Hand-over note: flying school visit, full-motion flight simulator

The school trains crews for twin-turboprop commuter aircraft and wants a cockpit simulator that moves. Two pilots sit side by side with full dual controls. An instructor joins them for briefing while it's parked, then runs the session from outside. Payload is 300 kg. Other schools want the same, so plan on four a year.

**Motion**
- 350 mm of heave, 12° of pitch each way and 9° of roll each way, though not all at once. Heave must reach 300 mm/s. They don't ask for other motions.
- Controls must push back like the aircraft's, up to 400 N fore and aft at the control wheel.
- The outside view must be at least 2.2 m by 1.5 m and stay still relative to the crew.

**Room**
- The fenced bay is 7 m by 4.5 m, with 4.8 m under the lights. Everything must stay inside it while moving.
- Crews board from behind. The cabin floor may be no higher than 1.4 m when parked.
- The slab takes 2.5 t, crew included, and M16 anchors.
- A floor trench at the rear brings three-phase mains, 230 V per phase and 16 A. It also brings oil at 140 bar and 40 l/min from a plant-room unit they already own. Use what you need.

**Safety**
- After a stop or a mains failure the crew must be down within 30 s without outside help.
- Restarting must only be possible from outside the fence, with a view under the cabin.

**Who builds it**
Our own steel fabrication and machine shop. It has no boring mill that takes a welded frame, and nobody does laminate work.

# The design

**What has to move, and with what**

Three motions are asked for, so I want three powered legs. I don't know the cabin's mass yet. I estimate 1,650 kg for the whole machine and, to be safe, put all of it plus the 300 kg payload on the two front legs: 1,950 × 9.81 / 2 = 9.6 kN each.

Electric legs would be cleaner. But one front leg at 9.6 kN and 0.3 m/s needs 2.9 kW before losses, and the control-force motors can already take 15 A of the 16 A on the worst phase. The oil supply is there, so the legs are hydraulic.

At 140 bar a 50 mm bore pushes 1,963 mm² × 14 N/mm² = 27 kN. The servo valve keeps about a third of the pressure for control, which leaves 18 kN. A 40 mm bore would leave 11.7 kN, less than the 12.5 kN that 9.6 kN needs with 0.3 g on top. A 63 mm bore would need 56 l/min at 300 mm/s, more than the pump gives for all three legs. With 50 mm a leg takes 35 l/min, within the valve's 38.

The stroke is 400 mm. The rod is 32 mm thick. Taken as a plain strut over the full 1,430 mm between pins it buckles at 52 kN, nearly twice the peak push. A 25 mm rod would go at 19 kN on the same sum.

**Keeping the cabin from wandering**

Three legs on swivelling feet hold height, pitch and roll, but not surge, sway or yaw. Six legs would hold everything, but they'd need twice the valves and oil for motions nobody asked for. A telescopic post under the cabin would also do it, but it needs long guide bores in line in a big welded housing, which we can't machine.

I choose a passive linkage. A lower arm, 760 mm between pivots, and two upper links of 2.2 m carry a lifting frame. A cardan cross at the frame's top holds the cabin. The cross alone stops yaw, so its bearings stand far apart: 428 mm in pitch and 358 mm in roll.

All twelve pivots are 40 mm trunnions in spherical plain bearings. The bearings swivel to take up weld distortion and shims set the end play, so the welded blocks and ears are bored loose beforehand. The price is that the cabin creeps forward as it rises, by an estimated 130 mm.

**Where the legs stand**

A leg is 1,030 mm between pins when closed. Standing under the floor beams, the front legs would lift the cabin floor to about 1.5 m, over the limit. So they stand beside the cabin at y ±1,060, under welded outriggers, and the floor comes to 1,220 mm. The rear leg stands on the centre line, leans back 8°, and is pinned at its top between two plates just under the floor.

Each outrigger carries 27 kN at 480 mm from the sill, or 13 kNm. The floor plate is its top flange and an 8 mm tie under the sill is its bottom flange. With 166 mm between them, the tie sees about 50 MPa.

**Frames and shell**

Four machines a year don't pay for castings. The base is an eight-sided ring of 140 mm channel, and the platform is box section, both S235, sawn and welded with laser-cut plate. Bearing blocks, ears and lugs are S355.

A laminate shell is out, so 2 mm aluminium skins are stretch-formed over blocks and welded to laser-cut formers. The nose cone is vacuum-formed ABS. Neither forming job is steel-shop work, so both must be placed outside.

**The picture**

A screen on the wall would slide about in front of a crew that pitches 14°. The screen therefore rides with the cabin: 2,430 by 1,730 mm, on two arms that pass under the nose, lit by one projector on a gantry over the roof. A 10 mm plate alone makes a limp arm sideways, so each has a box tube welded along its inner side. I estimate 8 Hz for the sideways sway. Gantry and screen frame are 45 mm aluminium profile, sawn and drilled in jigs.

**Legs in detail**

Each barrel is honed S355 tube, 50 by 60 mm, clamped between a steel cap and head by four M10 tie rods drawn to 18 kN each. That gives 72 kN against about 36 kN of oil force at working pressure, and 31 N/mm² × 1,890 mm² = 59 kN round the spear in the lower cushion. The piston is bronze. Tapered spears 35 mm long cushion both ends of the stroke.

The servo valve sits on the cap with an abort valve beneath it. Without current, the abort valve shuts off the stored oil and lets the leg sink at 25 mm/s.

All three legs rising at 300 mm/s need 106 l/min against the pump's 40. For one full stroke, 1.3 s, a 10 l accumulator must add about 1.5 l. Its manifold also carries a sealed 160 bar relief valve, a drain valve, a gauge and a lockable shut-off.

**Feel at the controls**

Springs can't follow airspeed, so I buy geared servo loaders with torque sensors. One 430 Nm unit drives both columns through a common torque tube. The wheels' centres are 955 mm above its axis, so it gives 450 N there at its peak. The grips reach up to 1,105 mm, where 389 N is left. Its 150 Nm rating holds about 136 N there without a break. In the 50 × 50 × 4 tube the torque makes 430,000 / (2 × 46² × 4) = 25 MPa. Each rudder bar has a loader of the same kind and each wheel a small one. A data bus makes the two pilots' wheels and pedals agree. Fixed stops and rubber buffers limit travel when power is off.

Seats, instruments, lever quadrant, valves, bearings and projector are also bought.

**Hoses, cables and stopping**

Two hoses run to each leg, with slack that has to be tried in every end pose. Four looms follow the left upper link and hang in a loop to the cabin floor: switched mains, steady mains, stop circuit and network. The electrical sockets at the trench all differ, so their plugs can't be swapped.

Four stop buttons and the gate switch lie in a two-channel circuit. It cuts the drives, the pump and the abort valves. Only a key at the gate station, outside the fence, restarts it. A lock must keep the gate shut until the cabin has sunk, with an escape release inside. Projector and computer stay live.

**Assembly and service**

Base first, then oil and control gear, then the linkage, hung on its trunnions and shimmed. The legs are built on the bench and pinned in. The cabin is finished separately, lowered on to the cross and rod ends, and pinned. Nose, ladder, gantry and screen come last. With the cabin propped, a leg comes out by its two pins after the fitter locks the shut-off, opens the drain and sees the gauge at zero.

**Check against the brief**

- Payload 300 kg: met on leg force, 9.6 kN of 18 kN. Only the two belted pilots ride; the perch has no belt. A seat switch in it must hold the stop circuit open while anyone sits there.
- Session run from outside: open. The base has the sockets, but the instructor's desk and host computer must still be specified.
- Heave 350 mm: met, close to 400. Pitch 12°: met, just over 14° in the poorer direction. Roll 9°: met, over 10°.
- 300 mm/s: to be tested. The accumulator has the oil for single strokes, but its pressure falls as it empties; its gas charge has to be worked out so that the valves still pass 35 l/min at the end. The pump alone sustains a rise of about 110 mm/s.
- Wheel force 400 N: missed. At the top of the grips the short peak is 389 N for both wheels together; held without a break it's about 136 N. With the nose down the two columns, an estimated 10 kg each and 0.4 m ahead of their axis, add 2 × 10 × 9.81 × 0.4 = 78 Nm to a push. So the column loader needs a higher gear ratio on the same motor, for at least 400 × 1.105 + 78 = 520 Nm.
- View 2.2 by 1.5 m, still for the crew: met by the screen, 2.43 by 1.73 m; whether the projector fills it over the roof is to be tested.
- Bay: met. The swept space is about 5.2 by 3.4 m of the 7 by 4.5 m, and the screen's top reaches about 4.2 m of the 4.8 m with the nose fully up.
- Floor under 1.4 m: met, 1.22 m. Boarding is by a ladder at the open rear. That edge needs a 1.1 m guard with a self-closing gate at the ladder, where the bar behind the perch must end at a post.
- Slab 2.5 t: 1.95 t with crew on my estimate; to be weighed. The base has 18 mm holes for M16 anchors, whose pull must still be calculated.
- Mains: 11.5 A for a loader and 3.5 A for the cabin supply make 15 A of 16 A at peak on the worst phase. With so little to spare on estimated currents, they must be measured before release.
- Down in 30 s: 400 / 25 = 16 s, without the cushion; to be tested with a full cabin and with one light pilot, which sinks slowest. If that takes over 30 s, the abort valves need a larger orifice.
- Restart only from outside: met, provided the gate station is mounted where it sees under the cabin.

The weak spot still open is yaw. I estimate the loaded cabin's yaw frequency at 3.6 to 4 Hz, not far above the 3 Hz of the legs' position loops, so the motion software must keep roll effects away from it. The linkage's stiffness has to be calculated first; if the two come too close, the cross needs a wider bearing spacing. The cockpit also lacks an overhead panel, radios and toe brakes, so full dual controls are missed: only columns, wheels and rudder pedals are doubled. The four pedals need toe brakes, and both pilots need radios and an overhead panel within reach.

The changes that I call for above aren't in the model below yet, and must be before release.

design.py (build123d, millimetres) builds the pieces and their assembly, and ends with product, the parts list, where each made piece names the folder of its shop programs. Its other words: bodies: what moves as one, the first standing still; joins: how the copies of a body hold; joints: a tree, each at 0 in the pose drawn; stops: copies that meet at the end of a range; loops: pins that close a linkage; cables: drawn only; order: each copy with the way it comes from, and how far; show: about six seconds of the product at work; stands: false if it is held, hung or bolted down; mounted: what a wall, door or bench holds; bends: pressed aside as the other moves; carries: the load of its use; yearly: how many are made in a year; spec: the ratings, loads, sizes and flows of such a product; drives: what moves each axis; tools: tool points with their payload. Part 1 of 7:

FILE: design.py
"""L-410 cockpit simulator on a three-axis hydraulic motion base, parked with all three rods in. x points to the nose, y to the left."""

import functools
import math
from bisect import bisect
from typing import NamedTuple

from build123d import *


X, Y, Z = Vector(1, 0, 0), Vector(0, 1, 0), Vector(0, 0, 1)

# Stock sections
RAIL = dict(type="channel", w=140, h=60, wall=8)
BASE_BEAM = dict(type="box", w=80, h=140, wall=4, r=8)
BEARER = dict(type="box", w=60, h=40, wall=3, r=6)
ARM_TUBE = dict(type="tube", d=100, wall=5)
LINK_TUBE = dict(type="tube", d=80, wall=4)
STRUT_TUBE = dict(type="tube", d=60, wall=4)
FRAME_BEAM = dict(type="box", w=80, h=100, wall=4, r=8)
APEX_TUBE = dict(type="box", w=160, h=120, wall=8, r=12)
SILL = dict(type="box", w=80, h=160, wall=4, r=8)
JOIST = dict(type="box", w=60, h=160, wall=3, r=6)
STRINGER = dict(type="box", w=40, h=50, wall=3, r=6)
COLUMN_TUBE = dict(type="box", w=50, h=50, wall=4, r=6)
BOOM_TUBE = dict(type="box", w=80, h=60, wall=3, r=6)
PROFILE_SIZE, SLOT_MOUTH, SLOT_LIP, SLOT_WIDE, SLOT_FLOOR, SLOT_DEEP = 45, 8, 4.5, 20, 14, 12.5  # 45 x 45 with slot 8
PROFILE_CORE, PROFILE_VOID, PROFILE_WALL = 6.8, 8, 2  # the core bore of slot 8 profiles takes an M8 tap
SLOT_NUT, SLOT_NUT_NOSE = (22, 13.6, 6), 2

# Threads: pitch, tap drill, clearance hole
THREAD = {3: (0.5, 2.5, 3.4), 4: (0.7, 3.3, 4.5), 5: (0.8, 4.2, 5.5), 6: (1, 5, 6.6), 8: (1.25, 6.8, 9), 10: (1.5, 8.5, 11),
          9.73: (0.907, 8.8, 10), 16: (2, 14, 17.5), 20: (1.5, 18.5, 21), 20.96: (1.814, 19, 22), 24: (2, 22, 24.5), 25: (1.5, 23.5, 26)}
OIL_PORT, PORT_THREAD, FITTING_LONG = 20.96, 15, 56  # G1/2
PLUG_PORT, PLUG_LONG = 9.73, 8  # G1/8
CAP_HEAD = {3: (5.5, 2.5), 4: (7, 3), 5: (8.5, 4), 6: (10, 5), 8: (13, 6), 10: (16, 8), 16: (24, 14)}  # ISO 4762: head, key
SWIVEL, SWIVEL_THREAD, ADAPTER_HEX, ADAPTER_LONG, HOSE_BORE = 20, 10, 9, 21, 8  # 24 degree cone 12 S with M20 x 1.5, ISO 8434-1
HOSE_COLLAR, HOSE_NECK, HOSE_NUT_TOP = 25, 13, 29
LEAD_IN, ROOT_R, DRILL_POINT = 1, 0.8, 118

# Base
FOOT_T, FOOT_SIZE, ANCHOR_D, ANCHOR_AT = 10, 200, 18, (55, -60)  # holes for M16 anchors
BASE_TOP = FOOT_T + RAIL["w"]
BASE_PLAN = [(150, 627), (1640, 1130), (2086, 1130), (3130, 603)]  # the backs of the rails, left half
FEET = [(192, 580, 0), (1560, 1075, -90), (2100, 1085, 0), (3088, 550, -90)]  # x, y, turn
BASE_BEAM_X = (1685, 1965)
PIVOT_BLOCK_W, PIVOT_BLOCK_T = 110, 130
DECK_T, DECK_W = 20, 240
SOLE_PLAN = [(-110, 120), (60, 260), (380, 260)]
TOE_T, REAR_DECK = 25, (140, 180)
EYE_AT, EYE_R, EYE_HOLE, EYE_T = (0.25, 0.5), 35, 36, 12  # share of the rear and the front side rail
DUCT_Y, DUCT_W, DUCT_KNEE, DUCT_TOE, DUCT_T = -565, 120, -60, -330, 4
BEARER_Y, TRAY_Z, TRAY_X, TRAY_W, TRAY_T = 200, 100, (2130, 2890), 860, 6
FANS = [(2620, -70, 200), (2760, -330, 150)]  # x, y, heading
EARTH_BAR, EARTH_BAR_T, EARTH_BAR_RUN, EARTH_BAR_PITCH, RAIL_EARTH_RUN = (190, 55), 12, 645, 65, 190  # along the left long rail
SOCKETS = {"Mains inlet": (25, 36, 28), "Base socket": (20, 0, 28), "Network socket": (20, -36, 44), "Gate socket": (20, -36, 10)}  # thread, y and z in the duct
INLET_SHELL, INLET_TAIL, METAL_GLAND, METAL_GLAND_H = (32, 85), 12, 20, 40  # the mains inlet's back shell; glands M20 x 1.5
CONDUIT_D, CONDUIT_Y, CONDUIT_HOLE, CONDUIT_CLIPS, TRAY_CLIP = 16, -590, 22, (750, 1080, 1400), (2340, -340, 55)  # clips: x along the flat; x, y, heading on the tray
CLIP_REACH, CLIP_W, CLIP_T = 19, 15, 1.5
STATION_X, STATION, STATION_PITCH, STATION_GLAND, GATE_PLUG_LONG, DUCT_NOTCH = -1750, (160, 90, 70), 70, 30, 45, (24, 20)  # the barrier stands at x -1500
HOSE_COVER, HOSE_COVER_T, HOSE_SLOT, HOSE_SLOT_AT = (355, 460, 50), 3, (140, 280, 30), (60, 25)

# Stabiliser: pivots as (x, z)
ARM_PIVOT, KNEE, SHOULDER, LINK_PIVOT = (1220, 95), (465, 195), (895, 710), (3040, 205)
CARDAN = (480, 870)
ARM_HALF, KNEE_HALF = 940, 510
NODE_SIDE, NODE_LONG, NODE_CLEAR = 120, 140, 95
TRUNNION_D, TRUNNION_PLAY, TRUNNION_REACH, FLANGE_D, FLANGE_T, FLANGE_PCD = 40, 0.03, 38, 84, 10, 62
BEARING_OD, BEARING_W, BEARING_BALL, BEARING_BALL_W = 62, 22, 53, 28  # spherical plain bearing GE 40 to ISO 12240-1
BEARING_SEAT = BEARING_OD - 0.03  # bored N7, a press fit
RELIEF_D, SOCKET_DEEP, END_PLAY = 50, 38, 0.2
EAR_T, EAR_R = 25, 55
SHIM_D, SHIM_T, EAR_PAD, EAR_PAD_T = 50, 3, 280, 12  # packs of 1 to 5 take up what the weldments are off in width
BALL_PROUD = (BEARING_BALL_W - BEARING_W) / 2
EAR_GAP = BALL_PROUD + SHIM_T + END_PLAY
LINK_Y = 528
APEX_X, PAD_T = 400, 15
APEX_LAND = 8  # of a pitch ear round the end of the apex beam, for the weld
KNEE_PAD = (410, 590, 370, 545)
STRUT_FEET, STRUT_HEAD_X, BRACE_SHARE = ((530, 490), (465, 420)), 890, 0.55
CROSS_HALF, CROSS_REACH, CROSS_T, CROSS_R = 225, (240, 140), 80, 30  # to the pitch bearings; to the front and the rear roll bearing
LINK_END, LINK_END_T = 100, 12

# Legs: heights from the upper pin of the gimbal
LEG_X, LEG_Y, REAR_LEG_X, REAR_LEG_LEAN = 1740, 1060, 240, 8
GIMBAL_SIDE, GIMBAL_STEP, LEG_LONG = 60, 70, 960
BORE, ROD_D, STROKE, STROKE_SPARE, BARREL_D = 50, 32, 400, 5, 60
ROD_GROUND, CHROME_UM = 31.92, 20  # 32 f7 over the chrome
BARREL_SEAT, BARREL_PLAY, BARREL_SPIGOT = 59.4, 0.04, 12  # bored H7; with the piston's play a spear is 0.06 off its well at most
# A leg that runs into a cushion with its valve wide open, at 0.5 m/s, slows to under 0.1 m/s at under 1 g and 310 bar. The parked leg sits in the lower one.
# Each spear runs in a floating bush, which centres itself on it and is the cushion's check valve: oil that enters the cylinder lifts the bush from its seat,
# and passes round it, by four flutes in the wall of its pocket, to the whole piston, with under 4 bar of loss at 300 mm/s.
CUSHION = 35  # a spear's length
LOWER_CUSHION = dict(spear=30, play=(0.04, 0.28), well=33, pocket=40)  # play: at the spear's root and its tip
UPPER_CUSHION = dict(spear=38, play=(0.04, 0.2), well=40, pocket=45)
BUSH_H, BUSH_FLOAT, BUSH_LIFT, POCKET_LIP, POCKET_LEAD = 12, 0.5, 1.5, 2.5, 0.5
FLUTES, FLUTE_D, FLUTE_INTO, FLUTE_ABOVE = 4, 12, 2, 0.5  # into the pocket's wall, and above its floor
SNAP_RING, SNAP_GROOVE = (2.3, 1.5), (0.6, 1.6)  # across and along the axis, of snap rings SB 40 and SB 45
POCKET_DEEP = POCKET_LIP + SNAP_GROOVE[1] + BUSH_LIFT + BUSH_H
STOP_TUBE_D, ROD_SEAT = 49, 90
PIN_D, PIN_PLAY, PIN_HEAD, PIN_HEAD_T, PIN_SCREWS = 25, 0.05, 60, 6, [(0, 23), (0, -23)]
PIN_BUSH_OD, PIN_BUSH_LONG, PIN_BUSH_FLANGE, PIN_BUSH_FLANGE_T = 32, 25, 39, 3.5
LUG_T, LUG_R, LUG_RISE, LUG_FOOT, FORK_GAP, SPACER_PLAY = 15, 35, 70, 90, 68, 0.3
CLEVIS_T, CLEVIS_LONG = 25, 110
BLOCK_BACK, BLOCK_FRONT, BLOCK_W, CAP_H, HEAD_H, HEAD_Z = 70, 45, 90, 100, 100, 755
RECESS, WELL_D, WELL_DEEP, BONDED_SEAL_T = 8, LOWER_CUSHION["well"], 60, 1.5
SEAL_LEAD, SEAL_LEAD_LONG = 1, 3.5  # 16 degrees, from a mouth that is wider than the free seal
BARREL_LEAD, BARREL_LEAD_LONG = 0.35, 1.5  # 13 degrees, as much as a wheel takes off a tube that is too long for the lathe; the piston's seal is sized in a sleeve first
O_RING_CORD, RING_GROOVE_D, RING_GROOVE_W, RING_GROOVE_DEEP = 2, 55, 2.5, 1.5  # for an O-ring 53 x 2
TIE_AT, TIE_LONG, TIE_IN = 32, 800, 14
PIPE_X, PIPE_D, PIPE_SEAT, PIPE_GAP, GALLERY, RISER, PORT_BORE = -55, 12, 10, 1.6, 8, 7, 10
VALVE_PORTS, VALVE_SCREWS, VALVE_PIN, VALVE_T = 11.1, (32.5, 22.2), (-12.7, 9.9), 50  # ISO 10372 size 04
VALVE_BODY, ABORT_T, SOLENOID_D, SOLENOID_LONG, SOLENOID_PLUG = (86, 64), 40, 36, 50, 16
PISTON_H, PISTON_PLAY, PISTON_SEAT, PISTON_GROOVE, PISTON_SEAL = 60, 0.08, 10, 40, 5  # the bronze piston is its own wear band
GUIDE_D, GUIDE_H, SEAL_D, SEAL_H, SEAL_SEAT, WIPER_D, WIPER_H = 48, 34, 42, 7, 8, 40, 5
THROAT, THROAT_H, LAND_D, SEAL_SQUEEZE, ROD_BEVEL, OIL_BAR = UPPER_CUSHION["well"], 54, 33, 0.7, (0.4, 1.5), 140
RETAINER_T, SENSOR_X, SENSOR_D, SENSOR_LONG, SENSOR_ROD, SENSOR_ARM_T = 10, 75, 30, 620, 10, 5
SENSOR_TAIL, SENSOR_ROD_LONG, SENSOR_PLUG_LONG = 100, 600, 18
COUPLING_BALL, COUPLING_NECK, COUPLING_STAND, COUPLING_STUD = 10, 6, 12, 13  # the sensor's two ball joints
ROD_END_STAND, BALL_D, BALL_W, SPACER_D = 58, 42.86, 31, 29.5
CAP_Z = LUG_RISE + CLEVIS_T
BARREL_Z = CAP_Z + CAP_H - RECESS
PISTON_Z = CAP_Z + CAP_H - RECESS + STROKE_SPARE
STOP_TUBE_Z = PISTON_Z + PISTON_H
STOP_TUBE_H = HEAD_Z + RECESS - STROKE - CUSHION - STOP_TUBE_Z
ROD_TOP = LEG_LONG - ROD_END_STAND
HEAD_TOP = HEAD_Z + HEAD_H

# Manifold and control box
MANIFOLD_X, MANIFOLD, MANIFOLD_DECK_T, MANIFOLD_DECK_W = 1825, (100, 260, 120), 12, 300
PRESSURE_GALLERY, RETURN_GALLERY, PORT_ROW, MANIFOLD_SCREWS = (20, 85), (-20, 35), (-78, -26, 26, 78), (40, 112)
ACCUMULATOR_D, ACCUMULATOR_LONG, STANDPIPE, DUMP_BORE, DUMP_CHAMBER = 170, 700, 300, 10, 44
SHUT_OFF_LONG, OIL_GAUGE_D = 75, 63
BAND_Y, BAND_W, BAND_T, BAND_FIX = -660, 40, 3, 110
BOX_AT, BOX, BOX_WALL, BOX_FIX, LID_FIX = (2350, 215), (400, 400, 160), 2, (155, 165), (188, 188)
CHASSIS, CHASSIS_T = (340, 350), 4
BOARD, BOARD_T, BOARD_AT, BOARD_FIX, STANDOFF_H = (110, 170), 1.6, (-95, 0), (50, 80), 10
PLUG_PITCH, PLUG_H, POWER_PLUG, HOST_PLUG, STOP_PLUG, PRESSURE_PLUG = 25, 9, (44, -55), (44, 42), (44, -12), (14, -74)
VALVE_PLUGS, SENSOR_PLUGS = ([(-44, PLUG_PITCH * (2 * row + shift)) for row in (1, -1, 0)] for shift in (-0.5, 0.5))  # left, right, rear
BOX_ENTRIES = [*((PLUG_PITCH * (k - 6.5), (100, 68)[k % 2]) for k in range(14)), (-175, 68), *((PLUG_PITCH * (2 * k - 3.5), 132) for k in range(4))]  # y, z in the rear wall
GLAND_D, GLAND_HOLE, GLAND_THREAD, GLAND_RING, GLAND_FLATS, GLAND_HEX, GLAND_H = 16, 16.2, 8, 1, 19, 5.5, 23  # M16 x 1.5
GLAND_NECK, GLAND_SEAL, GLAND_NUT, GLAND_NUT_T = 16.1, 13.2, 22, 5
TAG_D, TAG_HOLE, TAG_T, TAG_NECK, TAG_BARREL, TAG_SLEEVE, EARTH_WASHER_T = 8.5, 4.3, 0.8, 7.8, (4, 4.8), (4.9, 10.5), 0.5  # M4 ring terminal
BASE_SUPPLY = dict(size=(129, 97, 30), fix=(52.5, 38.5), screw=3, deep=3, ends=7, vents=(12, 10), vent_x=-8.5, fan=0)
CABIN_SUPPLY = dict(size=(295, 127, 41), fix=(120, 45), screw=4, deep=4, ends=9, vents=(18, 12), vent_x=35, fan=80)
TERMINAL_PITCH, TERMINAL_STEP, WAVE_WASHER_T = 9.5, 17, 0.5
SUPPLY_AT, RELAY_AT, RELAY = (20, 62), (22, -75), (75, 100, 45)
BREAKER_AT, BREAKER, CONTACTOR_AT, CONTACTOR = (122, 50), (72, 90, 70), (122, -90), (54, 90, 60)
CHASSIS_EARTH, FLOOR_EARTH = (150, 148), (805, -240)
BOX_EARTH, BOX_STOP, BOX_CONDUIT = (40, 100), (-10, 95), (75, 125)  # x, z: in the left wall, and the other two in the right
BUNDLE_RUNS, BUNDLE_STEP, LOOM_D = (400, 1000, 1600), 14, 10  # ties along the left link; degrees from loom to loom
LOOM_GLANDS, LOOM_GLAND_STUD = (20, 56), 12  # in the cabin floor, about the middle of the column; the studs also line the holes in its foot

# Platform
FLOOR_Z, FLOOR_T, REAR_X, NOSE_X = 1220, 5, 30, 2450
SILL_Y, SILL_END = 540, 2420
UNDER_FLOOR = FLOOR_Z - FLOOR_T
UNDER_BEAMS = UNDER_FLOOR - SILL["h"]
REAR_BEAM_Y = (200, 665)
JOIST_X = (322, 738, 1150, 1670, 1810, 2390)
KEEL_TOE = 30  # a keel's depth under the ear pad, with fillet welds of 8 to pad and roll ear
FLOOR_HALF, FLOOR_NOTCH, FLOOR_NOSE = 855, 770, 780
OUTRIGGER_W, OUTRIGGER_T, OUTRIGGER_END, OUTRIGGER_TOP, OUTRIGGER_NOTCH = 200, 8, 1115, 1420, 985
OUTRIGGER_HEEL, OUTRIGGER_CHIN, OUTRIGGER_NECK = (720, 1030), 1100, 860
OUTRIGGER_TIE_Y = (360, 680)
OUTRIGGER_SCREW_Y = 1060
GUSSET_X, GUSSET_Y, GUSSET_T = 1330, 965, 5
HUMP_FOOT, HUMP_LEAN, HUMP_T, HUMP_TOP_T = 280, 20, 4, 8
HUMP_SIDE = [(REAR_X, FLOOR_Z), (590, FLOOR_Z), (250, 1670), (REAR_X, 1530)]
HUMP_ARCH = [(200, UNDER_BEAMS), (60, 1185)]
CLEAT, CLEAT_T, CLEAT_SCREWS = [(792, 0), (850, 0), (885, 100), (840, 100)], 12, [(833, 28), (855, 78)]
NOSE_CLEAT_IN = 90
BOOM_T = 10
BOOM = [(1950, 1070), (2250, 1010), (2450, 985), (2800, 1120), (4130, 1335), (4130, 1390), (2990, 1390), (2900, 1305), (2700, 1170),
        (2470, 1085), (2430, 1085), (2380, 1205), (1950, 1205)]
BOOM_TUBE_X, BOOM_TUBE_KNEE, BOOM_TUBE_END = (2200, 2450), (2800, 1160), (3635, 1300)

# Shell. Fuselage rows: x, half width, top, keel, fullness above, fullness below, height of the widest line
FUSELAGE = [(-100, 975, 2500, 790, 2.3, 2.2, 1700), (500, 1000, 2500, 770, 2.3, 2.3, 1700), (1000, 1005, 2460, 770, 2.3, 2.3, 1700),
            (1500, 1000, 2360, 810, 2.5, 2.3, 1700), (2000, 990, 2250, 920, 2.5, 2.5, 1680), (2450, 945, 2120, 1040, 2.4, 2.8, 1630),
            (2700, 865, 2015, 1115, 2.3, 2.6, 1595), (2900, 720, 1900, 1215, 2.2, 2.4, 1570), (3030, 500, 1780, 1340, 2.1, 2.2, 1560),
            (3085, 270, 1675, 1445, 2, 2, 1560), (3105, 60, 1586, 1534, 2, 2, 1560)]
CANOPY = [(-100, 975, 2890), (500, 1000, 2890), (1000, 1005, 2880), (1400, 990, 2830), (1800, 900, 2660), (2600, 700, 2200)]  # x, half width, roof
CANOPY_FULLNESS, CANOPY_LEAN, BLEND = 3.2, 0.19, 50
POST_TOP, POST_FOOT = Vector(1530, 640, 2570), Vector(1930, 680, 2200)
WINDSCREEN_FOOT, CORNER_FOOT = Vector(2190, 0, 2210), Vector(1480, 855, 2200)
SKIN_T, CONE_T, SKIRT_Z, SEAM_Y, WELD_GAP, ROOT_GAP = 2, 6, 1035, 620, 0.15, 0.18
RIM_LINE = [(10, SKIRT_Z), (60, 1805), (60, 1945), (410, 2890)]  # x, z of the skin's rear edge
RIM_T, RIM_W, FORMER_T, HEADER_T, FORMER_X = 22, 55, 6, 9, (470, 980)
SIDE_WINDOW, WINDOW_R = [(1030, 2250), (1430, 2250), (1430, 2530), (1110, 2530)], 30  # x, z
CORNER_WINDOW = [(1580, 2265), (1810, 2265), (1560, 2495)]  # x, z
FRONT_WINDOW = [(30, 2275), (595, 2275), (570, 2535), (30, 2560)]  # y, z
PANE_T, PANE_LAP, GASKET_T, GASKET_SHOWS = 5, 14, 3, 6
BLANK, BLANK_T, BLANK_MIDDLE, BLANK_LEAN = (430, 390), 3.3, (1230, 815, 2385), 26  # drawn from a 5 sheet; laps the side window from within
WINDOW_STRIP, WINDOW_STRIP_T = (340, 30), 3
SKIRT_SLOT_AT, SKIRT_SLOT = (170, 1170), (90, 25)
ROOF_TILT = 20  # the roof is formed, and its windows are punched, leaning this far forward
LINING_CENTRE, LINING_R, LINING_T, CEILING_Z, CEILING_END = (-372, 1812), 1300, 1.2, 2683, 1350
LINING_END, LINING_KNEE, WINDOW_SILL = 1600, 1900, 15
BAR_T, BAR_HALF, BAR_CLEAT_T, BAR_SCREW_Y, BAR_SCREW_Z = 20, 985, 12, 952, 40
BAR_PAD, BAR_PAD_T, BAR_END_T = (250, 130), 6, 5
NOSING = dict(type="angle", w=30, h=30, wall=3)
NOSING_Y = (290, 660)

# Instructor's seat, ladder
PAN, PAN_T, PAN_BACK, PAN_SCREWS = (420, 370), 4, 140, (60, 190)
STAY_Y, STAY_D, STAY_FOOT, STRAP_W, STRAP_T, TUBE_WALL = 150, 20, -85, 40, 6, 2
ARMREST_Y, ARMREST = -510, (130, 380, 55)
TREADS, TREAD_TOP, TREAD_FRONT, RISE, GOING = 5, 1079, -15, 174, 105
LADDER_Y, TREAD, TREAD_LIP, TREAD_T, STRINGER_Y = 490, (460, 150), 22, 3, 125
LADDER_PLATE, LADDER_PLATE_T, LADDER_BOLTS = (300, 640, 975, 1190), 10, [(365, 1160), (615, 1160), (470, 1100)]
SLEEVE = dict(type="tube", d=16, wall=2.5)
HANDRAIL_Y, HANDRAIL_D, HANDRAIL_R, HANDRAIL_KNEE, HANDRAIL_FOOT = 280, 25, 60, (-640, 1097), -420

# Gantry and screen
GANTRY_Y, GANTRY_X, FOOT_RAIL_X, SADDLE_Z, BEAM_Z = 668, (415, 525), (335, 605), 2755, 3250
SADDLE_X, SADDLE_SCREWS, SADDLE_FLARE = (368, 610), (470, 580), (85, 75, 190)  # flare forward, outward, down
SADDLE_W, SADDLE_TOP_T, SADDLE_WALL = 55, 10, 4
CROWN_Y, CROWN_Z, PROJECTOR_X, PROJECTOR, PROJECTOR_DROP = 250, 3535, 225, (270, 330, 100), 100
SCREEN, SCREEN_X, SCREEN_Z, SCREEN_T = (2430, 1730), 3590, 1640, 2
SCREEN_RAIL_Z, SCREEN_RAIL_HALF, MAST_Z, PROP_X, PROP_Z = (1850, 2500, 3150), 1180, (1270, 3200), 4090, (1200, 2300)

# Cockpit
PILOT_Y, SEAT_X, SEAT_FIX, SEAT_W, SEAT_BACK_W = 400, 1340, (140, 195), 440, 360
SEAT_TRAVEL, CUSHION_NOTCH, SEAT_FOOT_NOTCH = 60, (110, 100), (20, 150)  # each way from the middle; from x forward, and how wide
COLUMN_PIVOT, HANGER_Y, COLUMN_TOP, WHEEL_Z, COLUMN_SLOT = (1540, 940), 510, 1830, 1895, (170, 112)
CRANK_Z, CRANK_FORWARD = (1270, 1730), 240
COLUMN_STOP, COLUMN_STOP_T, BUFFER_D, BUFFER_H, BUFFER_PLATE_T, BUFFER_STUD = 64, 8, 40, 30, 2, 10  # a column meets its buffers at 6.5 degrees
BOOT_LAP, BOOT_H, BOOT_WALL, BOOT_FOLDS, CUFF_H, LEAD_D = 14, 40, 1.5, 4, 7, 6
FLEX_T, FLEX_REACH, FLEX_CLAMP_T, FLEX_SPACER_D, FLEX_SPACER_LONG, TUBE_FLANGE_T = 1.5, 105, 8, 30, 20, 15
HEAD_PLATE, HEAD_PLATE_T, WHEEL_HUB, WHEEL_HUB_T, HORN_D, HORN = (100, 190), 10, (80, 60), 25, 22, (125, 150)
WHEEL_SWING, WHEEL_STOP, WHEEL_STOP_DROP = 70, dict(type="rect", w=30, h=35), 70
RUDDER_SWING, RUDDER_STOP, RUDDER_STOP_SHARE = 35, dict(type="rect", w=30, h=30), 0.7  # share of the arm's flank
ARM_TIP, ARM_ROOT = 18, 30
LOADER = dict(flange=150, flange_t=15, fix=60, body=120, long=225, nose=98, nose_h=25, out=96, out_h=35, bolts=[(35, 20), (20, 35)], screw=8)
WHEEL_LOADER = dict(flange=96, flange_t=10, fix=38, body=70, long=100, nose=58, nose_h=10, out=56, out_h=24, bolts=[(17, 10)], screw=6)
RUDDER_X, PEDAL_Y, PEDAL, PEDAL_T, RUDDER_BAR_T, LOADER_PAD_T = 2270, 150, (90, 150), 8, 10, 15
PEDAL_PIVOT, PEDAL_Z, PEDAL_SHAFT_D, PEDAL_HUB, PEDAL_LEVER = (2110, 1700), 1290, 25, (45, 60), dict(type="rect", w=30, h=12)
PEDAL_BRACKET_H, PEDAL_BRACKET_T, COLLAR_D, COLLAR_W = 50, 15, 45, 15
PEDAL_SHAFT_GROUND = PEDAL_SHAFT_D - PIN_PLAY  # 0.034 to 0.055 of play in the pressed bushes, over the zinc
PUSH_ROD_D, PUSH_EYE_D, PUSH_EYE_W, PUSH_BALL_D, PUSH_BALL_W = 12, 24, 9, 15.88, 20  # rod ends M8, their balls with cone spacers
PANEL_X, PANEL_Z, PANEL, PANEL_LIP, PANEL_T, PANEL_POST_Y, PANEL_POST = 2000, 1935, (1400, 350), 70, 3, 655, (50, 12)
DIAL_D, DIAL_PITCH, GAUGE_D, GAUGE_PITCH, RING_H, INSTRUMENT_DEEP = 80, 105, 57, 80, 12, 90
PEDESTAL_X, PEDESTAL, PEDESTAL_T, QUADRANT_X = 1740, (220, 480, 400), 2, 60
HAND_HOLE, PEDESTAL_COVER, PEDESTAL_COVER_FIX = (340, 260, 20), (380, 300), (180, 130)
QUADRANT, LEVER_AXLE, LEVER_AXLE_D, LEVER_PITCH, LEVER_W = (180, 190, 100), 55, 16, 28, 12
SELECTOR_X, SELECTOR_PITCH, PEDESTAL_STOP_X = (-75, -135), 60, -200
RACK_AT, RACK, RACK_T, RACK_FOOT, RACK_FOOT_T, RACK_FIX = (830, -70), (160, 110, 1440), 2, (200, 210), 5, (85, 92)
COMPUTER, TERMINAL_RAIL = (150, 100, 50), (64, 96, 48)
RACK_BAR, RACK_BAR_Z, COVER_SCREW_Y, VENT_D, VENT_PITCH, VENT_Z = dict(type="rect", w=25, h=8), (1300, 1950, 2600), 50, 8, 20, 1350
STOP_HOLE, LOOM_HOLE, GROMMET_LIP = 22.3, 60, 5
BRIDLE_HALF, BRIDLE_DROP, BRIDLE_D = 190, 45, 8


# ---------------------------------------------------------------- Ways of placing and shaping

UP = (Align.CENTER, Align.CENTER, Align.MIN)
DOWN = (Align.CENTER, Align.CENTER, Align.MAX)


def stand(at, z=Z, x=None):
    """A place with its z axis along z."""
    return Plane(Vector(at), z_dir=z, x_dir=x or (Y if abs(z.normalized().X) > 0.9 else z.cross(X).cross(z))).location


def lengthwise(y):
    """For a plate drawn in x and z, with its left face at y."""
    return stand((0, y, 0), -Y, X)


def crosswise(x):
    """For a plate drawn in y and z, with its rear face at x."""
    return stand((x, 0, 0), X, Y)


def pair(place, thick=None):
    """The left place and its twin on the right: for a plate of that thickness, or else for a piece that is symmetric in its own y."""
    p, other = Plane(place), lambda v: Vector(v.X, -v.Y, v.Z)
    if thick is None:
        return [place, stand(other(p.origin), other(p.z_dir), other(p.x_dir))]
    return [place, stand(other(p.origin + p.z_dir * thick), -other(p.z_dir), other(p.x_dir))]


def spot(xz, y=0):
    return Vector(xz[0], y, xz[1])


def point(place, *xyz):
    return (place * Pos(*xyz)).position


def corners(a, b):
    return [(a, b), (-a, b), (-a, -b), (a, -b)]


def ring_of(count, radius, first=0):
    return [(radius * math.cos(a), radius * math.sin(a)) for a in (math.radians(first + k * 360 / count) for k in range(count))]


def both_halves(half):
    """A closed outline from its points on the side where the first coordinate is positive."""
    return [*half, *((-u, v) for u, v in reversed(half) if u)]


class Drilling(NamedTuple):
    at: Vector
    along: Vector
    d: float
    depth: float
    thread: float = 0
    thread_deep: float = 0
    through: bool = False
    reamed: bool = False


def drilled(points, along, d, depth, through=True, reamed=False):
    return [Drilling(Vector(p), along, d, depth, through=through, reamed=reamed) for p in points]


def tapped(points, along, size, deep, through=False):
    pitch, core, _ = THREAD[size]
    return [Drilling(Vector(p), along, core, deep if through else deep + 3 * pitch, size, deep, through) for p in points]


def on_top(points, z):
    return [(u, v, z) for u, v in points]


def cut_holes(holes):
    """Takes the holes out of the part that is being built; threads stand at their major diameter."""
    for hole in holes:
        with Locations(stand(hole.at, hole.along)):
            Cylinder(hole.d / 2, hole.depth, align=UP, mode=Mode.SUBTRACT)
            if hole.thread:
                Cylinder(hole.thread / 2, hole.thread_deep, align=UP, mode=Mode.SUBTRACT)
            if hole.reamed:
                Cone(hole.d / 2 + LEAD_IN, hole.d / 2, LEAD_IN, align=UP, mode=Mode.SUBTRACT)
            if not hole.through:
                with Locations((0, 0, hole.depth)):
                    Cone(hole.d / 2, 0, hole.d / 2 / math.tan(math.radians(DRILL_POINT / 2)), align=UP, mode=Mode.SUBTRACT)


def cut_seat(face, d, depth):
    """A bored seat with its lead-in, below the place face."""
    with Locations(face):
        Cylinder(d / 2, depth, align=DOWN, mode=Mode.SUBTRACT)
        Cone(d / 2, d / 2 + LEAD_IN, LEAD_IN, align=DOWN, mode=Mode.SUBTRACT)


def cut_bearing_seat(face):
    """The seat of a spherical bearing's outer ring, and behind it room for its ball and the trunnion's tip."""
    cut_seat(face, BEARING_SEAT, BEARING_W)
    with Locations(face):
        Cylinder(RELIEF_D / 2, SOCKET_DEEP, align=DOWN, mode=Mode.SUBTRACT)


class Bar(NamedTuple):
    """A sawn length from a to b; its ends lie square to face_a and face_b."""
    section: dict
    a: Vector
    b: Vector
    up: Vector = Z
    face_a: Vector = None
    face_b: Vector = None

    @property
    def length(self):
        return (self.b - self.a).length

    @property
    def place(self):
        run = (self.b - self.a).normalized()
        return stand(self.a, self.up - run * self.up.dot(run), run)

    @property
    def ends(self):
        """The normals of the two cuts in the bar's own axes."""
        p = Plane(self.place)
        own = [Vector(n.dot(p.x_dir), n.dot(p.y_dir), n.dot(p.z_dir)) if n else X for n in (self.face_a, self.face_b)]
        return [n * math.copysign(1, n.X) for n in own]


def section_of(s):
    with BuildSketch() as section:
        if s["type"] in ("tube", "round"):
            Circle(s["d"] / 2)
            if "wall" in s:
                Circle(s["d"] / 2 - s["wall"], mode=Mode.SUBTRACT)
        elif s["type"] == "box":
            RectangleRounded(s["w"], s["h"], s["r"])
            RectangleRounded(s["w"] - 2 * s["wall"], s["h"] - 2 * s["wall"], s["r"] - s["wall"], mode=Mode.SUBTRACT)
        elif s["type"] == "channel":
            Rectangle(s["w"], s["h"], align=(Align.CENTER, Align.MIN))
            with Locations((0, s["wall"])):
                Rectangle(s["w"] - 2 * s["wall"], s["h"], align=(Align.CENTER, Align.MIN), mode=Mode.SUBTRACT)
        elif s["type"] == "angle":
            Rectangle(s["w"], s["wall"], align=Align.MIN)
            Rectangle(s["wall"], s["h"], align=Align.MIN)
        elif s["type"] == "rect":
            Rectangle(s["w"], s["h"])
        else:
            Polygon(*s["outline"], align=None)
            for void in s["holes"]:
                Polygon(*void, align=None, mode=Mode.SUBTRACT)
            Circle(s["core"] / 2, mode=Mode.SUBTRACT)
    return section.sketch


def sawn(bar, holes=()):
    """The bar along its own x, with its mitres and holes."""
    spare = 300
    with BuildPart() as part:
        extrude(Plane.YZ.offset(-spare) * section_of(bar.section), bar.length + 2 * spare, dir=X)
        split(bisect_by=Plane((0, 0, 0), z_dir=bar.ends[0]), keep=Keep.TOP)
        split(bisect_by=Plane((bar.length, 0, 0), z_dir=bar.ends[1]), keep=Keep.BOTTOM)
        cut_holes(holes)
    return part.part


def plate(outline, thick, holes=(), windows=(), radius=0):
    """A flat piece on z = 0 from the corners of its outline; windows are cut round holes (u, v, d)."""
    with BuildPart() as part:
        with BuildSketch() as sketch:
            with BuildLine():
                Polyline(*outline, close=True)
            make_face()
            if radius:
                fillet(sketch.vertices(), radius)
            for u, v, d in windows:
                with Locations((u, v)):
                    Circle(d / 2, mode=Mode.SUBTRACT)
        extrude(amount=thick, dir=Z)
        cut_holes(holes)
    return part.part


def box_outline(u0, u1, v0, v1):
    return [(u0, v0), (u1, v0), (u1, v1), (u0, v1)]


def facet(points, outward):
    """The place and the outline of a plate that spans these points, with its thickness outward."""
    normal = (points[1] - points[0]).cross(points[2] - points[1]).normalized()
    plane = Plane(points[0], x_dir=points[1] - points[0], z_dir=normal * math.copysign(1, normal.dot(outward)))
    return plane.location, [tuple(plane.to_local_coords(p))[:2] for p in points]


def eye_outline(radius, foot):
    """A round end about the origin that runs out in tangents to the first and the last corner of foot, listed counter-clockwise."""
    touch = [math.atan2(v, u) + side * math.acos(radius / math.hypot(u, v)) for (u, v), side in ((foot[0], -1), (foot[-1], 1))]
    between = touch[1] + (touch[0] - touch[1]) % math.tau / 2
    first, crown, last = [(radius * math.cos(a), radius * math.sin(a)) for a in (touch[0], between, touch[1])]
    with BuildSketch() as sketch:
        with BuildLine():
            Polyline(first, *foot, last)
            ThreePointArc(last, crown, first)
        make_face()
    return sketch.sketch


def ear(foot):
    """The outer half of a trunnion pivot: bored for the trunnion, tapped for its flange."""
    with BuildPart() as part:
        extrude(eye_outline(EAR_R, foot), EAR_T, dir=Z)
        cut_seat(Pos(0, 0, EAR_T), TRUNNION_D, EAR_T)
        cut_holes(EAR_HOLES)
    return part.part


def folded(length, width, lip, thick, windows=()):
    """A sheet along x with both long edges folded up at an inside radius of one thickness; windows are round holes (u, v, d) in the web."""
    with BuildPart() as part:
        with BuildSketch(Plane.YZ) as sketch:
            Rectangle(width, lip, align=(Align.CENTER, Align.MIN))
            fillet(sketch.vertices().group_by(Axis.Y)[0], 2 * thick)
            with Locations((0, thick)):
                RectangleRounded(width - 2 * thick, 2 * lip, thick, align=(Align.CENTER, Align.MIN), mode=Mode.SUBTRACT)
        extrude(amount=length / 2, both=True)
        for u, v, d in windows:
            with Locations((u, v, 0)):
                Cylinder(d / 2, thick, align=UP, mode=Mode.SUBTRACT)
    return part.part


def bent_tube(points, d, radius):
    with BuildPart() as part:
        with BuildLine() as path:
            FilletPolyline(*points, radius=radius)
        with BuildSketch(Plane(points[0], z_dir=points[1] - points[0])):
            Circle(d / 2)
            Circle(d / 2 - TUBE_WALL, mode=Mode.SUBTRACT)
        sweep(path=path.wire())
    return part.part


def turned(profile, holes=(), root=None):
    """A piece revolved about z from the corners (r, z) of its half section; the corner root is rounded."""
    with BuildPart() as part:
        with BuildSketch(Plane.XZ) as section:
            with BuildLine():
                Polyline(*profile, close=True)
            make_face()
            if root:
                fillet(section.vertices().sort_by_distance(profile[root])[0], ROOT_R)
        revolve(axis=Axis.Z)
        cut_holes(holes)
    return part.part


def washer(bore, outside, thick):
    return turned(box_outline(bore / 2, outside / 2, 0, thick))


# ---------------------------------------------------------------- The surface of the shell

def row_at(rows, x):
    """The row at x, on curves that pass through the given rows and never overshoot them."""
    k = min(max(bisect([r[0] for r in rows], x) - 1, 0), len(rows) - 2)
    rate = lambda i, c: (rows[i + 1][c] - rows[i][c]) / (rows[i + 1][0] - rows[i][0])

    def slope(i, c):
        p, q = rate(max(i - 1, 0), c), rate(min(i, len(rows) - 2), c)
        return 2 * p * q / (p + q) if p * q > 0 else 0

    h = rows[k + 1][0] - rows[k][0]
    t = (x - rows[k][0]) / h
    return [(1 + 2 * t) * (1 - t) ** 2 * rows[k][c] + t * (1 - t) ** 2 * h * slope(k, c)
            + t * t * (3 - 2 * t) * rows[k + 1][c] + t * t * (t - 1) * h * slope(k + 1, c) for c in range(1, len(rows[0]))]


@functools.cache
def station(x):
    return row_at(FUSELAGE, x), row_at(CANOPY, x)


def solve(rising, low, high):
    """Where a rising function passes zero."""
    for _ in range(30):
        middle = (low + high) / 2
        low, high = (middle, high) if rising(middle) < 0 else (low, middle)
    return middle


def blended(a, b, over):
    """The larger of a and b, with the corner between them rounded."""
    return max(a, b) + max(over - abs(a - b), 0) ** 2 / (4 * over)


FRONT_FACET = Plane(POST_TOP, x_dir=POST_FOOT - POST_TOP, z_dir=(WINDSCREEN_FOOT - POST_TOP).cross(POST_FOOT - POST_TOP))
CORNER_FACET = Plane(POST_TOP, x_dir=POST_FOOT - POST_TOP, z_dir=(POST_FOOT - POST_TOP).cross(CORNER_FOOT - POST_TOP))
FACETS = [(*facet_plane.z_dir, facet_plane.z_dir.dot(POST_TOP)) for facet_plane in (FRONT_FACET, CORNER_FACET)]


def reach(x, angle):
    """From the middle of the section at x to the outside, at an angle above the left horizontal: the fuselage, and on it the canopy with its flat window facets."""
    (half, top, keel, above, below, middle), (canopy_half, roof) = station(x)
    across, up = abs(math.cos(angle)), math.sin(angle)
    high, full = (top - middle, above) if up > 0 else (middle - keel, below)
    fuselage = ((across / half) ** full + (abs(up) / high) ** full) ** (-1 / full)
    if up < 1e-6 or x > CANOPY[-1][0]:
        return fuselage

    def outside(r):
        h = min(r * up / (roof - middle), 1)
        return (r * across / canopy_half / (1 - CANOPY_LEAN * h * h)) ** CANOPY_FULLNESS + h ** CANOPY_FULLNESS - 1

    canopy = solve(outside, 0, 1500)
    for nx, ny, nz, distance in FACETS:
        canopy = -blended(-canopy, (nx * x + nz * middle - distance) / (ny * across + nz * up), BLEND / 2)
    return blended(fuselage, canopy, BLEND * min(1, 3 * up * up))


def skin_point(x, angle, inset=0):
    """A point of the section at x that lies inset below the outside."""
    r = reach(x, angle)
    middle = station(x)[0][-1]
    if inset:
        round_slope = (reach(x, angle + 0.01) - reach(x, angle - 0.01)) / (0.02 * r)
        long_slope = (reach(x + 2, angle) - reach(x - 2, angle) + (station(x + 2)[0][-1] - station(x - 2)[0][-1]) * math.sin(angle)) / 4
        r -= inset * math.hypot(1, round_slope, long_slope)
    return Vector(x, r * math.cos(angle), middle + r * math.sin(angle))


def degrees(first, last, step):
    count = round((last - first) / step)
    return [math.radians(first + (last - first) * k / count) for k in range(count + 1)]


SIDE_ANGLES, ROOF_ANGLES, CONE_ANGLES = degrees(-66, 72, 2), degrees(30, 150, 2), degrees(-90, 270, 7.5)[:-1]
SKIN_STATIONS = [-60 + 40 * k for k in range(65)]


def girth(x, angles, inset):
    return Edge.make_spline([skin_point(x, a, inset) for a in angles], parameters=list(range(len(angles))))


def skin_band(angles, outer, inner, stations=SKIN_STATIONS):
    """The solid between two insets of the shell, over these angles and stations."""
    sections = []
    for x in stations:
        a, b = girth(x, angles, outer), girth(x, angles, inner)
        sections.append(Wire([a, Edge.make_line(a @ 1, b @ 1), b, Edge.make_line(b @ 0, a @ 0)]))
    return Solid.make_loft(sections)


def skin_core(angles, inset, stations=SKIN_STATIONS):
    """All that lies under that inset, down to the chord between the first and the last angle."""
    curves = [girth(x, angles, inset) for x in stations]
    return Solid.make_loft([Wire([c, Edge.make_line(c @ 1, c @ 0)]) for c in curves])


@functools.cache
def side_band():
    return skin_band(SIDE_ANGLES, 0, SKIN_T)


def outward(x, angle):
    along = skin_point(x + 0.5, angle) - skin_point(x - 0.5, angle)
    around = skin_point(x, angle + 0.01) - skin_point(x, angle - 0.01)
    return around.cross(along).normalized()


def above_skin(p):
    up = p.Z - station(p.X)[0][-1]
    return math.hypot(p.Y, up) - reach(p.X, math.atan2(up, p.Y))


def wall_on_skin(a, b, down_a, down_b, thick):
    """The place and the corners of a plate that hangs from the edge a to b, between two directions, down to the skin; thick is a vector toward its other face."""
    place, _ = facet([a, b, b + down_b], thick)
    other = Plane(place).z_dir * thick.length
    rays = [(a + (b - a) * k / 6, (down_a + (down_b - down_a) * k / 6).normalized()) for k in range(7)]
    foot = [p + way * solve(lambda t: WELD_GAP - min(above_skin(p + way * t), above_skin(p + way * t + other)), 0, 230) for p, way in rays]
    return place, drawn_on(Plane(place), [b, a]), drawn_on(Plane(place), foot)


def cone_body(inset):
    """The nose under that inset, from a little behind its joint, through sections at even steps round its end."""
    start, tip = NOSE_X - 30, FUSELAGE[-1][0] - 1
    stations = [start + (tip - start) * math.sin(turn) for turn in degrees(0, 90, 4.5)]
    rings = [[skin_point(x, a) - outward(x, a) * inset for a in CONE_ANGLES] for x in stations]
    for k, x in ((0, start), (-1, tip - inset)):
        rings[k] = [Vector(x, p.Y, p.Z) for p in rings[k]]
    return Solid.make_loft([Wire([Edge.make_spline(ring, periodic=True, parameters=list(range(len(ring) + 1)))]) for ring in rings])


def rim_x(z):
    (x0, z0), (x1, z1) = RIM_LINE[:2] if z < RIM_LINE[1][1] else RIM_LINE[1:3] if z < RIM_LINE[2][1] else RIM_LINE[2:]
    return x0 + (x1 - x0) * (z - z0) / (z1 - z0)


def skin_line(x, inset, low, high=None, count=14):
    """Points up the left side from the height low to high, or to the crown; at a station x, or along the rim if x is None."""
    def at(angle):
        p = skin_point(x or RIM_LINE[1][0], angle, inset)
        for _ in range(0 if x else 4):
            p = skin_point(rim_x(p.Z), angle, inset)
        return p

    first, last = [solve(lambda a: at(a).Z - z, -1.2, 1.5) if z else math.pi / 2 for z in (low, high)]
    return [at(first + (last - first) * k / count) for k in range(count + 1)]


def drawn_on(plane, points):
    return [tuple(plane.to_local_coords(p))[:2] for p in points]


def over_crown(half):
    """A line from the left foot over the crown to the right foot."""
    return [*half, *((-u, v) for u, v in half[-2::-1])]


def curved_strip(outer, inner, thick, foot=()):
    """A flat piece between two curves; foot adds corners between their first points."""
    with BuildPart() as part:
        with BuildSketch():
            with BuildLine():
                Spline(*outer)
                Line(outer[-1], inner[-1])
                Spline(*inner)
                Polyline(inner[0], *foot, outer[0])
            make_face()
        extrude(amount=thick, dir=Z)
    return part.part


def lining_y(z, behind=0):
    return LINING_CENTRE[0] + math.sqrt((LINING_R + behind) ** 2 - (z - LINING_CENTRE[1]) ** 2)


def window_outline(points, grow=0, radius=WINDOW_R):
    with BuildSketch() as sketch:
        with BuildLine():
            Polyline(*points, close=True)
        make_face()
        fillet(sketch.vertices(), radius)
        if grow:
            offset(amount=grow)
    return sketch.sketch


# ---------------------------------------------------------------- Layout: bars, holes, and where each copy stands

AT, SIDES = {}, (1, -1)

# Base
MID_RAIL = FOOT_T + RAIL["w"] / 2
PLAN = [Vector(x, y, MID_RAIL) for x, y in BASE_PLAN]
RUNS = [Y, *((b - a).normalized() for a, b in zip(PLAN, PLAN[1:])), -Y]
MITRES = [a + b for a, b in zip(RUNS, RUNS[1:])]
BLOCK_ENDS = [PLAN[0] + RUNS[1] * ((ARM_PIVOT[0] + side * PIVOT_BLOCK_W / 2 - PLAN[0].X) / RUNS[1].X) for side in (-1, 1)]
mirrored = lambda v: Vector(v.X, -v.Y, v.Z)
rail = lambda a, b, face_a, face_b: Bar(RAIL, a, b, Z.cross(b - a).normalized(), face_a, face_b)
REAR_RAIL = rail(mirrored(PLAN[0]), PLAN[0], mirrored(MITRES[0]), MITRES[0])
LONG_RAIL = rail(PLAN[0], BLOCK_ENDS[0], MITRES[0], X)
SHORT_RAIL = rail(BLOCK_ENDS[1], PLAN[1], X, MITRES[1])
MIDDLE_RAIL = rail(PLAN[1], PLAN[2], MITRES[1], MITRES[2])
NOSE_RAIL = rail(PLAN[2], PLAN[3], MITRES[2], MITRES[3])
FRONT_RAIL = rail(PLAN[3], mirrored(PLAN[3]), MITRES[3], mirrored(MITRES[3]))
CROSS_BEAM = Bar(BASE_BEAM, Vector(0, -PLAN[1].Y, MID_RAIL), Vector(0, PLAN[1].Y, MID_RAIL))
DECK_X = (BASE_BEAM_X[0] - BASE_BEAM["w"] / 2, BASE_BEAM_X[1] + BASE_BEAM["w"] / 2)
BEARER_BAR = Bar(BEARER, Vector(DECK_X[1], BEARER_Y, TRAY_Z - BEARER["h"] / 2), Vector(PLAN[3].X, BEARER_Y, TRAY_Z - BEARER["h"] / 2))
BLOCK_Y = ARM_HALF + EAR_GAP
REAR_FACE = PLAN[0].X - RAIL["h"]
INLETS = [Vector(PLAN[0].X, DUCT_Y + dy, MID_RAIL + dz) for dy, dz in ((30, -28), (-30, -28), *(socket[1:] for socket in SOCKETS.values()))]  # oil in, oil out, sockets
DUCT_SCREWS = [Vector(REAR_FACE + RAIL["h"] / 2, DUCT_Y + side * 35, BASE_TOP) for side in SIDES]
own = lambda bar, p: Plane(bar.place).to_local_coords(p)
REAR_RAIL_HOLES = [*tapped([own(REAR_RAIL, p) for p in INLETS[:2]], Z, OIL_PORT, RAIL["wall"], True),
                   *(h for p, (size, *_) in zip(INLETS[2:], SOCKETS.values()) for h in tapped([own(REAR_RAIL, p)], Z, size, RAIL["wall"], True)),
                   *tapped([own(REAR_RAIL, p) for p in DUCT_SCREWS], own(REAR_RAIL, REAR_RAIL.a - Z), 6, RAIL["wall"], True)]
LONG_RAIL_HOLES = tapped([(RAIL_EARTH_RUN, 0, RAIL["wall"])], -Z, 4, RAIL["wall"], True)
EARTH_BAR_HOLES = tapped([(k * EARTH_BAR_PITCH, -5, EARTH_BAR_T) for k in (-1, 0, 1)], -Z, 10, EARTH_BAR_T, True)
DUCT_SIDE = [(DUCT_TOE, 0), (REAR_FACE, 0), (REAR_FACE, BASE_TOP), (DUCT_KNEE, BASE_TOP)]
DUCT_RAMP = facet([spot(p, DUCT_Y + side * DUCT_W / 2) for p, side in ((DUCT_SIDE[0], -1), (DUCT_SIDE[3], -1), (DUCT_SIDE[3], 1), (DUCT_SIDE[0], 1))], Z)
TRAY_TOP = TRAY_Z + TRAY_T
FAN_FIX = [(0, 75), (0, -75)]

CROSS_BEAM_HOLES = drilled([own(CROSS_BEAM, Vector(-BASE_BEAM["w"] / 2, CONDUIT_Y, MID_RAIL))], -Y, CONDUIT_HOLE, BASE_BEAM["w"])
CONDUIT_FLAT = Bar(dict(type="rect", w=40, h=FOOT_T), *(Vector(x, CONDUIT_Y - CLIP_REACH / 2, FOOT_T / 2) for x in (FEET[0][0] + FOOT_SIZE / 2, BASE_BEAM_X[0] + BASE_BEAM["w"] / 2)))
CONDUIT_FLAT_HOLES = tapped([own(CONDUIT_FLAT, Vector(x, CONDUIT_Y - CLIP_REACH, FOOT_T)) for x in CONDUIT_CLIPS], -Z, 6, FOOT_T, True)
STATION_TOP = Pos(STATION_X, DUCT_Y, STATION[2] + BOX_WALL)

AT["Rear rail"], AT["Front rail"] = [REAR_RAIL.place], [FRONT_RAIL.place]
AT["Long rail"], AT["Short rail"], AT["Middle rail"], AT["Nose rail"] = (pair(bar.place) for bar in (LONG_RAIL, SHORT_RAIL, MIDDLE_RAIL, NOSE_RAIL))
AT["Cross beam"] = [Pos(x, 0, 0) * CROSS_BEAM.place for x in BASE_BEAM_X]
AT["Bearer"] = pair(BEARER_BAR.place)
AT["Pivot block"] = [stand(spot(ARM_PIVOT, side * BLOCK_Y), Y * side, X * -side) for side in (1, -1)]
AT["Foot"] = [p for x, y, turn in FEET for p in pair(Pos(x, y, 0) * Rot(0, 0, turn), FOOT_T)]
AT["Sole"], AT["Toe"], AT["Rear deck"] = [Pos()], [Pos(0, 0, FOOT_T)], [Pos(REAR_LEG_X, 0, FOOT_T)]
AT["Leg deck"] = pair(Pos(0, LEG_Y, BASE_TOP))
AT["Lifting eye"] = [p for bar, share in zip((LONG_RAIL, NOSE_RAIL), EYE_AT) for p in pair(bar.place * Pos(bar.length * share, 0, 20) * Pos(0, -RAIL["w"] / 2 - EYE_R, 0) * Rot(0, 0, 180), EYE_T)]
AT["Duct cheek"] = [lengthwise(DUCT_Y + DUCT_W / 2), lengthwise(DUCT_Y - DUCT_W / 2 + DUCT_T)]
AT["Duct top"], AT["Duct ramp"] = [Pos(0, DUCT_Y, BASE_TOP)], [DUCT_RAMP[0]]
AT["Duct screw"] = [Pos(p + Z * DUCT_T) for p in DUCT_SCREWS]
AT["Tray"], AT["Manifold deck"] = [Pos(0, 0, TRAY_Z)], [Pos(0, 0, BASE_TOP)]
AT["Fan"] = [Pos(x, y, TRAY_TOP) * Rot(0, 0, turn) for x, y, turn in FANS]
AT["Fan screw"] = [fan * Pos(u, v, 10) for fan in AT["Fan"] for u, v in FAN_FIX]
AT["Oil union"] = [stand(p, X) for p in INLETS[:2]]
AT["Union nut"] = [stand(p - X * RAIL["wall"], -X) for p in INLETS[:2]]
for name, inlet in zip(SOCKETS, INLETS[2:]):
    AT[name] = [stand(inlet - X * RAIL["wall"], -X)]
AT["Inlet shell"], AT["Gate plug"] = [stand(INLETS[2], X)], [AT["Gate socket"][0] * Pos(0, 0, 25)]
AT["Conduit flat"] = [CONDUIT_FLAT.place]
AT["Conduit clip"] = [*(Pos(x, CONDUIT_Y, FOOT_T) for x in CONDUIT_CLIPS), Pos(*TRAY_CLIP[:2], TRAY_TOP) * Rot(0, 0, TRAY_CLIP[2])]
AT["Clip screw"] = [clip * Pos(0, -CLIP_REACH, CLIP_T) for clip in AT["Conduit clip"]]
AT["Gate station"], AT["Gate station lid"] = [Pos(STATION_X, DUCT_Y, 0)], [STATION_TOP * Pos(0, 0, -BOX_WALL)]
AT["Hose cover"] = [stand((DECK_X[0] - HOSE_COVER[0] / 2, 0, BASE_TOP - BASE_BEAM["r"]), -Z, X)]
AT["Earth bar"] = [LONG_RAIL.place * Pos(EARTH_BAR_RUN, RAIL["w"] / 2 - RAIL["wall"] - EARTH_BAR[1] / 2, RAIL["h"] - 2 * EARTH_BAR_T)]
AT["Earth bar screw"] = [AT["Earth bar"][0] * Pos(h.at) for h in EARTH_BAR_HOLES]

# Stabiliser. A pivot is a place on the face of its node, with z outward.
ARM_RUN = (spot(ARM_PIVOT) - spot(KNEE)).normalized()
LINK_RUN = (spot(LINK_PIVOT) - spot(SHOULDER)).normalized()
LINK_HALF = LINK_Y + NODE_LONG / 2
pivots = lambda xz, half, run: [stand(spot(xz, side * half), Y * side, run * -side) for side in (1, -1)]
COLUMN_END = HANGER_Y - EAR_GAP
PIVOTS = [*pivots(ARM_PIVOT, ARM_HALF, ARM_RUN), *pivots(KNEE, KNEE_HALF, ARM_RUN), *pivots(SHOULDER, KNEE_HALF, X), *pivots(LINK_PIVOT, LINK_HALF, LINK_RUN),
          *pivots(CARDAN, CROSS_HALF, X), *(stand(spot(CARDAN) + X * side * arm, X * side, Y * side) for side, arm in zip(SIDES, CROSS_REACH)), pivots(COLUMN_PIVOT, COLUMN_END, X)[0]]
EARS = [stand(p.position + Plane(p).z_dir * EAR_GAP, Plane(p).z_dir, Z.cross(Plane(p).z_dir)) for p in PIVOTS]  # y points up
FLANGE_SCREWS = ring_of(3, FLANGE_PCD / 2, 90)
EAR_HOLES = tapped(on_top(FLANGE_SCREWS, EAR_T), -Z, 8, EAR_T, True)
TRUNNION_HOLES = drilled(on_top(FLANGE_SCREWS, FLANGE_T), -Z, THREAD[8][2], FLANGE_T)
PIVOT_BLOCK_HOLES = tapped(on_top(FLANGE_SCREWS, PIVOT_BLOCK_T), -Z, 8, 18)
node_middle = lambda xz, half: spot(xz, half - NODE_LONG / 2)
across = lambda section, xz, half: Bar(section, spot(xz, -half), spot(xz, half))
ARM_FRONT_TUBE = across(ARM_TUBE, ARM_PIVOT, ARM_HALF - NODE_LONG)
ARM_REAR_TUBE = across(ARM_TUBE, KNEE, KNEE_HALF - NODE_LONG)
ARM_SIDE_TUBE = Bar(ARM_TUBE, node_middle(KNEE, KNEE_HALF) + ARM_RUN * NODE_SIDE / 2, node_middle(ARM_PIVOT, ARM_HALF) - ARM_RUN * NODE_SIDE / 2, ARM_RUN.cross(Y), ARM_RUN, ARM_RUN)
FRAME_TUBE = across(LINK_TUBE, SHOULDER, KNEE_HALF - NODE_LONG)
APEX = Vector(APEX_X, 0, SHOULDER[1])  # where the lines of the two diagonals meet
TO_SHOULDER = node_middle(SHOULDER, KNEE_HALF) - X * NODE_SIDE / 2 - APEX
APEX_BEAM = across(APEX_TUBE, (CARDAN[0], APEX.Z), CROSS_HALF + EAR_GAP)
DIAGONAL = Bar(FRAME_BEAM, APEX + TO_SHOULDER * ((CARDAN[0] + APEX_TUBE["w"] / 2 - APEX_X) / TO_SHOULDER.X), APEX + TO_SHOULDER, Z, X, X)
CROSS_MOUTHS = [pivot.position - spot(CARDAN) for pivot in PIVOTS[8:12]]
PAD_TOP = KNEE[1] + NODE_CLEAR + PAD_T
upright = lambda a, b: Bar(STRUT_TUBE, a, b, Z.cross(b - a).normalized(), Z, Z)
STRUT = upright(Vector(*STRUT_FEET[0], PAD_TOP), Vector(STRUT_HEAD_X, KNEE_HALF - NODE_LONG / 2, SHOULDER[1] - NODE_SIDE / 2))
BRACE = upright(Vector(*STRUT_FEET[1], PAD_TOP), APEX + TO_SHOULDER * BRACE_SHARE - Z * FRAME_BEAM["h"] / 2)
LINK = Bar(LINK_TUBE, spot(SHOULDER, LINK_Y) + LINK_RUN * (NODE_CLEAR + LINK_END_T), spot(LINK_PIVOT, LINK_Y) - LINK_RUN * NODE_SIDE / 2)
LINK_CROSS_TUBE = across(LINK_TUBE, LINK_PIVOT, LINK_HALF - NODE_LONG)
LINK_SLOPE = math.degrees(math.atan2(LINK_RUN.Z, LINK_RUN.X))

AT["Node"] = PIVOTS[:8]
